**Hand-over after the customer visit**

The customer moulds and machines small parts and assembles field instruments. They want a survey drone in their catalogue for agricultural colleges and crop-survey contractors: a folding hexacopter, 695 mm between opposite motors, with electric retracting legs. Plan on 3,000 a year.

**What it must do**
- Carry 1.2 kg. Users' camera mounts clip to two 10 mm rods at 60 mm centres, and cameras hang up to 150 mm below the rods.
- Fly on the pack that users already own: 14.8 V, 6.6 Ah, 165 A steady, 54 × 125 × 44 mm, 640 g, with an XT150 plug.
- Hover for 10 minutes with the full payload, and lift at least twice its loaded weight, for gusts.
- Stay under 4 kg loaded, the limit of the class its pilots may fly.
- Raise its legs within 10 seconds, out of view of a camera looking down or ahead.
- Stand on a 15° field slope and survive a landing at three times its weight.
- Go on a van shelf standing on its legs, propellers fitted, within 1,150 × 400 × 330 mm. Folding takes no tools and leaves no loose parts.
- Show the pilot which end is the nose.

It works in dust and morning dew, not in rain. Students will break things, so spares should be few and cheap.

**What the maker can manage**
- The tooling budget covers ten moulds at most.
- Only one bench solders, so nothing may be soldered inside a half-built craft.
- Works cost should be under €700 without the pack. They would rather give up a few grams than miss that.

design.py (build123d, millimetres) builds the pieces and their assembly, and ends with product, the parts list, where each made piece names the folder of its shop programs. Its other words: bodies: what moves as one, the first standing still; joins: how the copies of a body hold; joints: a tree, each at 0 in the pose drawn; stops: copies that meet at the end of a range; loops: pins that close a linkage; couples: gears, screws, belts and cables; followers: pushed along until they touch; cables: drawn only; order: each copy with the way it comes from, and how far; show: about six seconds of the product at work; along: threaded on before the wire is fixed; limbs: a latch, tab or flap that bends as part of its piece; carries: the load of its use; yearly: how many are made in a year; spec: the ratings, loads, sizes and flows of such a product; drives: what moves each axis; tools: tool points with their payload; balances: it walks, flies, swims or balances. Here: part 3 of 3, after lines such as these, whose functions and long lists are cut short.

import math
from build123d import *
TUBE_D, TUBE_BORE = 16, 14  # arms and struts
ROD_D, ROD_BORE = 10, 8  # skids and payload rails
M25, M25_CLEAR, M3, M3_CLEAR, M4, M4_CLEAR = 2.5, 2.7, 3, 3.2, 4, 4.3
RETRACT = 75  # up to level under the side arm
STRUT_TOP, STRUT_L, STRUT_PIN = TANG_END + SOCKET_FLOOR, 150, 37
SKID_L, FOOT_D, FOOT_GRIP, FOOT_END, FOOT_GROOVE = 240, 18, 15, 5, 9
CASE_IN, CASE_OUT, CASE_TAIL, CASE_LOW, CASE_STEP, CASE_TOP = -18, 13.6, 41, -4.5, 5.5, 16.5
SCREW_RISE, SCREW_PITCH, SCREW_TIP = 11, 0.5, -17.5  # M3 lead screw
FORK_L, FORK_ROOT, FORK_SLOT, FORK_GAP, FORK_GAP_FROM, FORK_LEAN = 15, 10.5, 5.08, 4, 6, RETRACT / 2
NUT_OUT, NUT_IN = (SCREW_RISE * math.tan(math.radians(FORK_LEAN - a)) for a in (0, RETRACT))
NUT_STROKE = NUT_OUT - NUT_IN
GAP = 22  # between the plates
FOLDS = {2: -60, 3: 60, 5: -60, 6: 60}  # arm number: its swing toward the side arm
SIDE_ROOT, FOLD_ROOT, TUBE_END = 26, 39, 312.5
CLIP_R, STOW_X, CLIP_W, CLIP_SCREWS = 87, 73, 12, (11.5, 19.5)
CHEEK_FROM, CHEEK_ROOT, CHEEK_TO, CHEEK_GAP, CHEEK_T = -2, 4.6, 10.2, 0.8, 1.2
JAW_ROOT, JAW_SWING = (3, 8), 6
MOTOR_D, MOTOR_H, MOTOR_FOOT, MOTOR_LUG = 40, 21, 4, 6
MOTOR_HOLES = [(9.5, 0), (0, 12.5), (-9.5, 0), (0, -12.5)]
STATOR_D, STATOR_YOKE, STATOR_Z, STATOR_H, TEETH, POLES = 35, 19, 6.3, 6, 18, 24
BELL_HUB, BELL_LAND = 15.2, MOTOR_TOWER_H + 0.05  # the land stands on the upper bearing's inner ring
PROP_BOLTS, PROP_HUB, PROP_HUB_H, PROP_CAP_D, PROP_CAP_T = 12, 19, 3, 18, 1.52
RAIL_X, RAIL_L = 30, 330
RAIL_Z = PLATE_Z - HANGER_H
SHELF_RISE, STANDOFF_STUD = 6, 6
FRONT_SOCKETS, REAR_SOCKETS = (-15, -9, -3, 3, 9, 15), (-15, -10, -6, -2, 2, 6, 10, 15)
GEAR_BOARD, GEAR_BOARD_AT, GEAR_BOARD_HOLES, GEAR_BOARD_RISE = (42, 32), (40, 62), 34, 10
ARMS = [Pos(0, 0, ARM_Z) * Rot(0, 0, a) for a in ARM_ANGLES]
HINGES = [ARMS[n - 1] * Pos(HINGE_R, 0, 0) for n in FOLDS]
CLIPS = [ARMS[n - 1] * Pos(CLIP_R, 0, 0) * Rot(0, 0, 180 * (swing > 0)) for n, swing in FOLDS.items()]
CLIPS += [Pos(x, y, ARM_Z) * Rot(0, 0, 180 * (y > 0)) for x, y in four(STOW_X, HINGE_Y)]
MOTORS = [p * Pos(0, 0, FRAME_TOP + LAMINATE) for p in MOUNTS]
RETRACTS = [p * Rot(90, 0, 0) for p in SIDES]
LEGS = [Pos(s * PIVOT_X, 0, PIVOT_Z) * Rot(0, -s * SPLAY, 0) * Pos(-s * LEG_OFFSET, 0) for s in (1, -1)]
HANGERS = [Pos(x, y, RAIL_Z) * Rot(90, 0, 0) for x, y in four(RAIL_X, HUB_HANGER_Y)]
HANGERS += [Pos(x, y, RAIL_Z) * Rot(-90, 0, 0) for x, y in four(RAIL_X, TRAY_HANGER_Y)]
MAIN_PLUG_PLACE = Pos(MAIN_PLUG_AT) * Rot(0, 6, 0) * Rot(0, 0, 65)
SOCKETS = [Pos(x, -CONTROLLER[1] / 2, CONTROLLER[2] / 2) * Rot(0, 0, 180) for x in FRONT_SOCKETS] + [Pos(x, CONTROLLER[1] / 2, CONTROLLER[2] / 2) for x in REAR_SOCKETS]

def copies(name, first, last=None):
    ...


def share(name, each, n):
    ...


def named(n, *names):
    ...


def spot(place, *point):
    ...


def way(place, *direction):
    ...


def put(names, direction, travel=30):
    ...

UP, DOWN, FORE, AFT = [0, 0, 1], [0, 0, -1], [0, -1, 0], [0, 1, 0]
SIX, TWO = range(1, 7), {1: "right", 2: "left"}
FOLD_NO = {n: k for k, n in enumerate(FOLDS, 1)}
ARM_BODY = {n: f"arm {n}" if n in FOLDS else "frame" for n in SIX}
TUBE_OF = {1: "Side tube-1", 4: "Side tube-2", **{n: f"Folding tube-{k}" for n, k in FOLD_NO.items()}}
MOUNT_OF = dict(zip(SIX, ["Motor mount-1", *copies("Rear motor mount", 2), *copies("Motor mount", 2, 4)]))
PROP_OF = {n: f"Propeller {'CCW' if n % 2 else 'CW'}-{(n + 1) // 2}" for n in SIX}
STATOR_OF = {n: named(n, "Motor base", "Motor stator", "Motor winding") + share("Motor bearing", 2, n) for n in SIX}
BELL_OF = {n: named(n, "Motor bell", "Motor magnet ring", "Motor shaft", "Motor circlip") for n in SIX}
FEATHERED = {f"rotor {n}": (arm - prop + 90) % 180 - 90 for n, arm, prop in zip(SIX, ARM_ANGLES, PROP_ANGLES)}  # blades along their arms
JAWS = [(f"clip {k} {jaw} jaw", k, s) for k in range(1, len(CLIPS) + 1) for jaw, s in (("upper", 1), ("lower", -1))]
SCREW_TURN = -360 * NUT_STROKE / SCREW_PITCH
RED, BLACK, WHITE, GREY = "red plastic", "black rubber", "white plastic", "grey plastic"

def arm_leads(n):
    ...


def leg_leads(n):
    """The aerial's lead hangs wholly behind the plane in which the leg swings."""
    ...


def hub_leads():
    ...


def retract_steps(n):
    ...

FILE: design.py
def arm_steps(n):
    """A whole arm is built on a jig that levels its motor plate; the speed controller's leads are fed in from the tip, plugs first."""
    out, inward, k = way(ARMS[n - 1], 1, 0, 0), way(ARMS[n - 1], -1, 0, 0), FOLD_NO.get(n)
    root = [put([f"Root cap-{k}"], inward), put([f"Arm clip-{k}"], out, 240)] if k else []
    tip = [put([MOUNT_OF[n]], out, 40), put([f"@motor {n}"], UP), put(share("Plate screw", 4, n), UP), put(share("Pinch screw", 2, n), UP),
           put([f"@controller {n}"], DOWN), {"put": [f"Mount tie-{n}"], "in_place": "tied"}, put([f"Arm lamp-{n}"], UP)]
    post = [put([f"Hinge post-{k}"], UP)] if k else []
    return [{"group": f"motor {n}", "steps": [{"put": STATOR_OF[n] + BELL_OF[n]}, put([f"Motor plate-{n}"], DOWN), put(share("Motor screw", 4, n), DOWN)]},
            {"group": f"controller {n}", "steps": [{"put": [f"Speed controller-{n}"]}, put([f"Motor plug-{n}"], out, 10)]},
            {"group": f"whole arm {n}", "steps": [{"put": [TUBE_OF[n]]}, *root, *tip, *post]}, put([f"@whole arm {n}"], UP)]


def leg_steps(n):
    down = way(LEGS[n - 1], 0, 0, -1)
    skid_steps = [{"put": [f"Tee-{n}"]}, put([f"Skid-{n}"], FORE, 160), put([f"Skid foot-{2 * n - 1}"], FORE), put([f"Skid foot-{2 * n}"], AFT)]
    return [put([f"Leg socket-{n}"], down), put([f"Tang screw-{n}"], down), put([f"Strut-{n}"], down), put([f"Strut screw-{n}"], FORE), put([f"Nut-{4 + n}"], AFT),
            put([f"Paddle aerial-{n}"], down, 60), {"group": f"skid {n}", "steps": skid_steps}, put([f"@skid {n}"], down), put([f"Tee screw-{n}"], way(LEGS[n - 1], 1, 0, 0)),
            {"put": share("Aerial tie", 3, n), "in_place": "tied"}]


def stop_steps(n):
    s = 3 - 2 * n
    return [put(share("Stop screw", 2, n), [s, 0, 0]), put(copies("Nut", 5 + 2 * n, 6 + 2 * n), [-s, 0, 0])]


# Sockets and leads are soldered to the bare, preheated top board and their joints sealed; nothing is soldered in the hub. The battery is plugged in last.
ORDER = [
    {"put": ["Bottom plate-1"]},
    *retract_steps(1), *retract_steps(2), put(copies("Retract screw", 4), DOWN), put(copies("Nut", 4), UP),
    put(copies("Hanger", 4), DOWN), put(copies("Hanger screw", 8), UP), put(copies("Rail grommet", 4), FORE, 10),
    put(["Whip aerial-1"], UP), {"put": ["Whip tie-1"], "in_place": "tied"},
    put(copies("Lower clamp", 4), UP), *[step for n in SIX for step in arm_steps(n)], put(copies("Upper clamp", 4), UP),
    put(copies("Inner clamp screw", 4) + copies("Outer clamp screw", 4) + copies("Hinge screw", 4), DOWN),
    put(copies("Arm clip", 5, 8), UP), put(copies("Clip screw", 16), DOWN),
    {"group": "top board", "steps": [{"put": ["Power board-1"]}, put(copies("Arm socket", 6), UP), {"put": ["Lead tie-1"], "in_place": "tied"},
                                     put(copies("Front post", 2) + ["Rear post-1"] + copies("Board standoff", 2), UP),
                                     put(copies("Post screw", 3) + copies("Standoff screw", 2), DOWN), put(["Safety switch-1"], DOWN)]},
    put(["@top board"], UP), put(copies("Clip screw", 17, 32) + copies("Board screw", 8) + copies("Shelf standoff", 4), UP),
    *leg_steps(1), *leg_steps(2),
    {"group": "tray", "steps": [{"put": ["Battery tray-1"]}, put(copies("Hanger", 5, 8), UP), put(copies("Hanger screw", 9, 16), DOWN),
                                put(copies("Rail grommet", 5, 8), FORE, 10), put(["Battery pad-1"], DOWN)]},
    put(copies("Rail stop", 4), DOWN), put(["@tray"], DOWN, 60), put(copies("Rail", 2), FORE, 260), *stop_steps(1), *stop_steps(2),
    put(["Controller shelf-1"], UP), put(copies("Shelf screw", 4), UP), put(["Controller pad-1"], UP), put(["Flight controller-1"], UP),
    put(named(1, "Receiver", "Telemetry radio", "Power module", "Buzzer", "Retract board"), UP), put(copies("Standoff screw", 3, 4), UP),
    put(copies("Signal plug", len(FRONT_SOCKETS)), FORE, 10), put(copies("Signal plug", len(FRONT_SOCKETS) + 1, len(SOCKETS)), AFT, 10), put(copies("Arm plug", 6), UP, 10),
    {"group": "canopy", "steps": [{"put": ["Canopy-1"]}, put(copies("Canopy grommet", 3), UP), put(["Puck pad-1"], UP), put(["GNSS base-1", "GNSS dome-1"], UP)]},
    put(["@canopy"], UP, 60),
    put(list(PROP_OF.values()), UP), put(copies("Propeller cap", 6), UP), put(copies("Propeller screw", 12), UP),
    put(["Battery-1"], DOWN), {"put": copies("Battery strap", 2), "in_place": "threaded"},
    put(["Trigger plug-1"], FORE), put(named(1, "Main plug", "Payload plug"), FORE), put(["Battery plug-1"], way(MAIN_PLUG_PLACE, 0, 0, -1), 10), put(["Balance plug-1"], FORE),
]


# Pieces

def made(material, finish, *names):
    return {name: {"folder": name.lower().replace(" ", "_"), "material": material, "finish": finish} for name in names}


def unit(name, material, finish, grams, **more):
    return {"bought": name, "material": material, "finish": finish, "grams": grams, **more}


def thread(d, pitch, start, end, male=False):
    return {"male": male, "d": d, "pitch": pitch, "from": list(start), "to": list(end)}


def plastic_screw(d, length):
    return unit(f"thread-forming screw for plastics {d} x {length}, hexagon socket", "steel", "blackened steel", round(0.008 * d * d * length, 1),
                threads=[thread(d, -0.4 * d, (0, 0, 0), (0, 0, -length), True)])


def carbon_tube(d, bore, length, work="cut to length"):
    return unit(f"roll-wrapped carbon-fibre tube {d} x {bore} x {length:g}, {work}", "carbon fibre", CARBON, round(0.00155 * math.pi / 4 * (d * d - bore * bore) * length, 1))


CARBON, NYLON, ORANGE = "#26272a plastic", "#1d1e21 plastic", "#e0421f plastic"
OUTRUNNER = "brushless outrunner motor 3506, 620 KV, 14.8 V 380 W, shaft 4"
SCREW_MOTOR = "micro metal gear motor 10 x 8, 5 V 1 W, 300 rpm, with M3 lead screw"
GNSS = "GNSS receiver with compass, 5 V"
PIECES = {
    **made("phenolic laminate", CARBON, "Bottom plate", "Motor plate", "Battery tray", "Controller shelf"),
    **made("PA6-GF30", NYLON, "Root cap", "Motor mount", "Retract case", "Retract cover", "Tee"),
    **made("acetal (POM)", "black plastic", "Arm clip"),
    **made("ASA", "#56617a plastic", "Canopy"),
    **made("rubber EPDM", "black rubber", "Skid foot"),
    **made("foam", "black foam", "Battery pad", "Controller pad", "Puck pad"),
    **made("aluminium 6061-T6", "#222326 anodised", "Upper clamp", "Lower clamp", "Hanger", "Rail stop", "Leg socket"),
    **made("aluminium 6061-T6", "aluminium", "Front post", "Rear post", "Propeller cap"),
    **made("aluminium 7075-T6", "aluminium", "Trunnion", "Hinge post"),
    **made("brass C360", "brass", "Cross nut", "Thrust collar"),
    **made("FR4", "black plastic", "Power board"),
    **made("FR4", "green plastic", "Retract board"),
    "Rear motor mount": {"folder": "motor_mount", "material": "PA6-GF30", "finish": ORANGE},
    "Side tube": carbon_tube(TUBE_D, TUBE_BORE, TUBE_END - SIDE_ROOT),
    "Folding tube": carbon_tube(TUBE_D, TUBE_BORE, TUBE_END - FOLD_ROOT, "cut to length and cross-drilled"),
    "Strut": carbon_tube(TUBE_D, TUBE_BORE, STRUT_L, "cut to length and cross-drilled"),
    "Skid": carbon_tube(ROD_D, ROD_BORE, SKID_L),
    "Rail": carbon_tube(ROD_D, ROD_BORE, RAIL_L, "cut to length and cross-drilled"),
    **{f"Propeller {hand}": unit(f"carbon-fibre propeller 13 x 5.5 inch, {hand}, balanced", "carbon fibre", "#44464b plastic", 16) for hand in ("CCW", "CW")},
    "Motor base": unit(OUTRUNNER, "aluminium", "black paint", 6, threads=[thread(M3, 0.5, (x, y, 0), (x, y, MOTOR_FOOT)) for x, y in MOTOR_HOLES]),
    "Motor stator": unit(OUTRUNNER, "steel", "#3f6b3a paint", 24),
    "Motor winding": unit(OUTRUNNER, "copper", "copper", 25),
    "Motor bearing": unit(OUTRUNNER, "steel", "steel", 1.2),
    "Motor bell": unit(OUTRUNNER, "aluminium", "black paint", 6, threads=[thread(M3, 0.5, (s * PROP_BOLTS / 2, 0, MOTOR_H), (s * PROP_BOLTS / 2, 0, BELL_HUB)) for s in (1, -1)]),
    "Motor magnet ring": unit(OUTRUNNER, "steel", "black paint", 16),
    "Motor shaft": unit(OUTRUNNER, "steel", "steel", 2.5),
    "Motor circlip": unit(OUTRUNNER, "steel", "steel", 0.1),
    "Speed controller": unit("brushless speed controller (ESC) 14.8 V 40 A, sleeved, with MR30 socket and 5 V lamp outlet", "FR4", "black plastic", 26),
    "Arm lamp": unit("LED position lamp 5 V 0.3 W", "PC", WHITE, 1),
    "Gear motor": unit(SCREW_MOTOR, "steel", "zinc steel", 7),
    "Lead screw": unit(SCREW_MOTOR, "steel", "steel", 1.6, threads=[thread(M3, SCREW_PITCH, (-1.5, 0, 0), (SCREW_TIP - CASE_OUT, 0, 0), True)]),
    "Paddle aerial": unit("paddle aerial 2.4 GHz, with tube holder and coaxial lead", "ABS", "black plastic", 8),
    "Whip aerial": unit("whip aerial for telemetry, with coaxial lead", "ABS", "black plastic", 4),
    "Battery": unit("lithium polymer battery 4S 14.8 V 6600 mAh 25C, 165 A, 330 A burst", "PVC", "#16a064 plastic", 640),
    "Battery strap": unit("hook-and-loop strap 20 x 250", "fabric", "black fabric", 5, flexible=True),
    "Main plug": unit("XT150 plug, two poles, male, 150 A, 250 A burst", "PA6", "#f2b21c plastic", 10),
    "Battery plug": unit("XT150 plug, two poles, female, 150 A, 250 A burst", "PA6", "#f2b21c plastic", 10),
    "Arm socket": unit("XT30 board socket, upright, female, 30 A", "PA6", "#f2b21c plastic", 1),
    "Arm plug": unit("XT30 plug, male, 30 A", "PA6", "#f2b21c plastic", 1),
    "Motor plug": unit("MR30 plug, three poles, 30 A", "PA6", "black plastic", 1.5),
    "Balance plug": unit("JST XH plug, five poles", "PA6", WHITE, 1),
    "Payload plug": unit("JST RCY plug, two poles, 3 A", "PA6", "light grey plastic", 1),
    "Trigger plug": unit("camera trigger plug, 2.54 pitch", "PA6", "light grey plastic", 0.5),
    "Signal plug": unit("keyed signal plug, 2.54 pitch", "PA6", "black plastic", 0.4),
    "Flight controller": unit("flight controller with gyros, accelerometers and barometer, 5 V 1.5 W", "ABS", "light grey plastic", 38),
    "Receiver": unit("radio control receiver 2.4 GHz with two aerial ports, 5 V", "ABS", "black plastic", 12),
    "Telemetry radio": unit("telemetry radio, 5 V", "ABS", "blue plastic", 15),
    "Power module": unit("power module 14.8 V to 5 V 3 A, with fuse and voltage sensing", "FR4", "grey plastic", 12),
    "Buzzer": unit("piezo buzzer 5 V", "ABS", "black plastic", 2),
    "Safety switch": unit("safety push switch with status lamp, 5 V", "ABS", WHITE, 4),
    "GNSS base": unit(GNSS, "ABS", "dark grey plastic", 18),
    "GNSS dome": unit(GNSS, "ABS", WHITE, 14),
    "Rail grommet": unit("rubber grommet for a 13 mm hole, 13 x 9.5, 5 mm panel", "rubber", "black rubber", 0.8, flexible=True),
    "Canopy grommet": unit("rubber grommet for a 5 mm hole, 5 x 3, 1.5 mm panel", "rubber", WHITE, 0.2, flexible=True),
    "Mount tie": unit("cable tie 2.5 x 160, nylon, 80 N", "pa66", "dark grey plastic", 0.4, flexible=True),
    **{f"{use} tie": unit("cable tie 2.5 x 100, nylon, 80 N", "pa66", "dark grey plastic", 0.3, flexible=True) for use in ("Aerial", "Lead", "Whip")},
    "Shelf standoff": unit("hexagon standoff M2.5 x 6, male-female, 5 across flats, brass", "brass", "brass", 1.1,
                           threads=[thread(M25, 0.45, (0, 0, SHELF_RISE), (0, 0, 1)), thread(M25, 0.45, (0, 0, 0), (0, 0, -STANDOFF_STUD), True)]),
    "Board standoff": unit("hexagon standoff M2.5 x 10, female-female, 5 across flats, brass", "brass", "brass", 1.4, threads=[thread(M25, 0.45, (0, 0, 0), (0, 0, GEAR_BOARD_RISE))]),
    "Pivot pin": {"bought": "ISO2338 4x14"},
    "Nut": {"bought": "ISO10511 M2.5"},
    # Screws in tapped metal go in with medium-strength threadlocker.
    **{f"{use} screw": {"bought": "ISO4762 M2.5x6"} for use in ("Hinge", "Board", "Hanger", "Shelf", "Standoff", "Post")},
    "Retract screw": {"bought": "ISO4762 M2.5x8"},
    "Inner clamp screw": {"bought": "ISO4762 M2.5x18"},
    "Outer clamp screw": {"bought": "ISO4762 M2.5x20"},
    "Strut screw": {"bought": "ISO4762 M2.5x20"},
    "Stop screw": {"bought": "ISO4762 M2.5x20"},
    "Tang screw": {"bought": "ISO4762 M4x10"},
    "Motor screw": {"bought": "ISO7380 M3x6"},
    "Propeller screw": {"bought": "ISO7380 M3x8"},
    **{f"{use} screw": plastic_screw(d, length) for use, d, length in (("Clip", M25, 8), ("Plate", M25, 8), ("Pinch", M25, 10), ("Tee", M25, 12), ("Case", 2, 12))},
}

BODIES = {"frame": ["Bottom plate-1"]}
for n, k in FOLD_NO.items():
    BODIES[f"arm {n}"] = [TUBE_OF[n], f"Root cap-{k}", MOUNT_OF[n], *named(n, "Motor plate", "Speed controller", "Motor plug", "Mount tie", "Arm lamp"), *STATOR_OF[n],
                          *share("Pinch screw", 2, n), *share("Plate screw", 4, n), *share("Motor screw", 4, n)]
for n in SIX:
    BODIES[f"rotor {n}"] = [*BELL_OF[n], PROP_OF[n], f"Propeller cap-{n}", *share("Propeller screw", 2, n)]
for n, side in TWO.items():
    BODIES[f"{side} leg"] = [*named(n, "Trunnion", "Leg socket", "Tang screw", "Strut", "Strut screw", "Tee", "Tee screw", "Skid", "Paddle aerial"), f"Nut-{4 + n}",
                             *share("Skid foot", 2, n), *share("Aerial tie", 3, n)]
    BODIES[f"{side} nut"], BODIES[f"{side} screw"] = [f"Cross nut-{n}"], named(n, "Lead screw", "Thrust collar")

# A clip holds its arm with 90 N (44 N without friction), against 10 N from the motor's peak torque and 12 N for each g sideways; 12 N at the motor folds it.
# The lead screws lock themselves. At 3.7 kg a leg pulls on its screw with 49 N for each g, which the thrust collar passes to the case at 2 MPa; the gearbox bears none.
JOINTS = [{"name": f"fold {n}", "type": "hinge", "on": "frame", "moves": f"arm {n}", "at": spot(HINGES[k - 1], 0, 0), "axis": UP, "range": sorted([0, FOLDS[n]]),
           "after": FEATHERED, "holds_by": [f"Arm clip-{k}", TUBE_OF[n]]} for n, k in FOLD_NO.items()]
JOINTS += [{"name": f"rotor {n}", "type": "hinge", "on": ARM_BODY[n], "moves": f"rotor {n}", "at": spot(MOTORS[n - 1], 0, 0, STATOR_Z), "axis": UP} for n in SIX]
for n, side in TWO.items():
    place = RETRACTS[n - 1]
    inward = {"at": spot(place, NUT_OUT, SCREW_RISE), "axis": way(place, -1, 0, 0)}
    JOINTS += [{"name": f"{side} retract", "type": "hinge", "on": "frame", "moves": f"{side} screw", **inward, "range": [SCREW_TURN, 0]},
               {"name": f"{side} nut", "type": "slide", "on": "frame", "moves": f"{side} nut", **inward, "range": [0, NUT_STROKE]},
               {"name": f"{side} leg", "type": "hinge", "on": "frame", "moves": f"{side} leg", "at": spot(place, 0, 0), "axis": way(place, 0, 0, 1), "range": [0, RETRACT]}]

JOINS = [
    *[[f"Root cap-{k}", f"Folding tube-{k}", "glue"] for k in FOLD_NO.values()],
    *[join for n in SIX for join in ([MOUNT_OF[n], TUBE_OF[n], "clamp"], [f"Speed controller-{n}", MOUNT_OF[n], "glue"], [f"Mount tie-{n}", MOUNT_OF[n], "tie"],
                                     [f"Arm lamp-{n}", MOUNT_OF[n], "glue"])],  # speed controller and lamp sit on double-sided tape
    *[join for n in TWO for join in ([f"Tee-{n}", f"Strut-{n}", "clamp"], [f"Tee-{n}", f"Skid-{n}", "glue"],
                                     [f"Battery strap-{n}", "Battery-1", "tie"], [f"Battery strap-{n}", "Battery tray-1", "tie"])],  # the straps close by hook and loop
    *[[*named(n, "Thrust collar", "Lead screw"), "glue"] for n in TWO],  # retainer in the thread
    *[[foot, f"Skid-{n}", "press"] for n in TWO for foot in share("Skid foot", 2, n)],
    *[[tie, held, "tie"] for n in TWO for k, tie in enumerate(share("Aerial tie", 3, n)) for held in named(n, "Strut", "Paddle aerial")[:k + 1]],
    *[[f"Rail grommet-{k}", f"Hanger-{k}", "snap"] for k in range(1, 9)],
    *[[f"Rail grommet-{k}", f"Rail-{1 + (p.position.X < 0)}", "press"] for k, p in enumerate(HANGERS, 1)],
    *[[f"Canopy grommet-{k}", held, "snap"] for k, post in enumerate(copies("Front post", 2) + ["Rear post-1"], 1) for held in (post, "Canopy-1")],
    *[[plug, "Flight controller-1", "press"] for plug in copies("Signal plug", len(SOCKETS))],
    *[join for n in SIX for join in ([f"Arm socket-{n}", "Power board-1", "solder"], [*named(n, "Arm plug", "Arm socket"), "press"], [*named(n, "Motor plug", "Speed controller"), "press"])],
    ["Lead tie-1", "Power board-1", "tie"], ["Whip tie-1", "Bottom plate-1", "tie"], ["Whip tie-1", "Whip aerial-1", "tie"],
    ["Battery plug-1", "Main plug-1", "press"],  # all plugs hold by their sprung contacts and part by hand
    *[[f"{a}-1", f"{b}-1", "glue"] for a, b in (  # double-sided tape
        ("Battery pad", "Battery tray"), ("Controller pad", "Controller shelf"), ("Flight controller", "Controller pad"), ("Puck pad", "Canopy"), ("GNSS base", "Puck pad"),
        ("Receiver", "Power board"), ("Telemetry radio", "Power board"), ("Power module", "Power board"), ("Buzzer", "Power board"), ("Safety switch", "Power board"))],
]


def flight(turns, legs):
    return {**{f"rotor {n}": 360 * turns * (1 if n % 2 else -1) for n in SIX}, **{f"{side} retract": legs * SCREW_TURN for side in TWO.values()}}


product = {
    "name": "Folding survey hexacopter, 695 mm, with electric retracts",
    "yearly": 3000,
    "pieces": PIECES,
    "bodies": BODIES,
    "joins": JOINS,
    "joints": JOINTS,
    "stops": [*[{"joint": f"fold {n}", "at": end, "between": [TUBE_OF[n], f"Arm clip-{clip}"]} for n, k in FOLD_NO.items() for end, clip in ((0, k), (FOLDS[n], k + 4))],
              *[{"joint": f"{side} nut", "at": end, "between": named(n, "Cross nut", "Retract case")} for n, side in TWO.items() for end in (0, NUT_STROKE)]],
    "limbs": [{"name": name, "of": f"Arm clip-{k}", "box": [[-(CLIP_W + CHEEK_GAP) / 2, -TUBE_D, min(0, s * GAP)], [(CLIP_W + CHEEK_GAP) / 2, JAW_ROOT[0], max(0, s * GAP)]],
               "at": spot(CLIPS[k - 1], 0, JAW_ROOT[0], s * JAW_ROOT[1]), "axis": way(CLIPS[k - 1], -s, 0, 0), "range": [0, JAW_SWING]} for name, k, s in JAWS],
    "followers": [{"joint": name, "between": [name, f"Folding tube-{(k - 1) % 4 + 1}"], "toward": -1} for name, k, _ in JAWS],
    "couples": [{"follows": f"{side} nut", "drive": f"{side} retract", "ratio": -SCREW_PITCH / 360, "between": named(n, "Cross nut", "Lead screw")} for n, side in TWO.items()],
    "loops": [{"type": "slot", "between": [f"{side} leg", f"{side} nut"], "at": spot(p, NUT_OUT, SCREW_RISE), "axis": way(p, 0, 0, 1),
               "along": way(p * Rot(0, 0, -FORK_LEAN), 0, 1, 0)} for p, side in zip(RETRACTS, TWO.values())],
    "drives": [*[{"joint": f"rotor {n}", "by": named(n, "Motor base", "Motor bell"), "rated": 0.25, "peak": 0.4, "speed": 6420 * 6, "brake": False} for n in SIX],
               *[{"joint": f"{side} retract", "by": named(n, "Gear motor", "Lead screw"), "rated": 0.015, "peak": 0.04, "speed": 300 * 6, "brake": False} for n, side in TWO.items()]],
    "tools": [{"on": "Rail-1", "at": [0, -100, RAIL_Z], "payload_kg": 1.2}],
    "balances": True,
    # 14.8 V, 124 A at full throttle and 160 A while speeding up: battery (165 A, 330 A burst), XT150 (150 A, 250 A burst), 8 AWG silicone pair, power board.
    #   From its six XT30 sockets a 16 AWG pair runs through each tube to a 40 A speed controller (20 A at full throttle, 26 A while speeding up), and
    #   three phase wires on an MR30 plug to each motor. A pair each, behind its own fuse, feeds the power module (3 A), the payload plug (3 A) and the
    #   retract board (1 A). The motors' supply has no fuse or cut-off, which would drop the craft; the flight controller lands it at low voltage.
    # 5 V, 3 A: power module to the flight controller. From its sockets, one several-core lead each: receiver (two coaxial leads to the leg aerials),
    #   telemetry radio (one to the whip aerial), GNSS and compass, buzzer, safety switch, camera trigger, and signal and earth only to the retract board.
    # 5 V, 2 A: the retract board's own converter to its two H-bridges with current cut-off; two cores to each gear motor, 0.2 A running and 0.5 A at the cut-off.
    # 5 V, 60 mA: each speed controller to its arm lamp. A signal and earth pair runs from the flight controller to each speed controller.
    # Stop: the safety switch blocks all motor signals; pulling the XT150 isolates everything. There are no brakes or encoders.
    "cables": [*[c for n in SIX for c in arm_leads(n)], *[c for n in TWO for c in leg_leads(n)], *hub_leads()],
    "order": ORDER,
    "show": [{"move": flight(2, 0), "seconds": 1, "steady": True}, {"move": flight(6, 1), "seconds": 1.5, "steady": True}, {"move": flight(10, 0), "seconds": 1.5, "steady": True},
             {"move": {name: angle + FEATHERED.get(name, 0) for name, angle in flight(10, 0).items()}, "seconds": 0.5},
             {"move": {f"fold {n}": swing for n, swing in FOLDS.items()}, "seconds": 1}, {"move": {f"fold {n}": 0 for n in FOLDS}, "seconds": 1}],
    "carries": [{"on": copies("Rail", 2), "newtons": 12}],
    "spec": {"grams": 2500, "volts": 14.8},  # ready to fly without a camera, estimated from the masses of its units
}
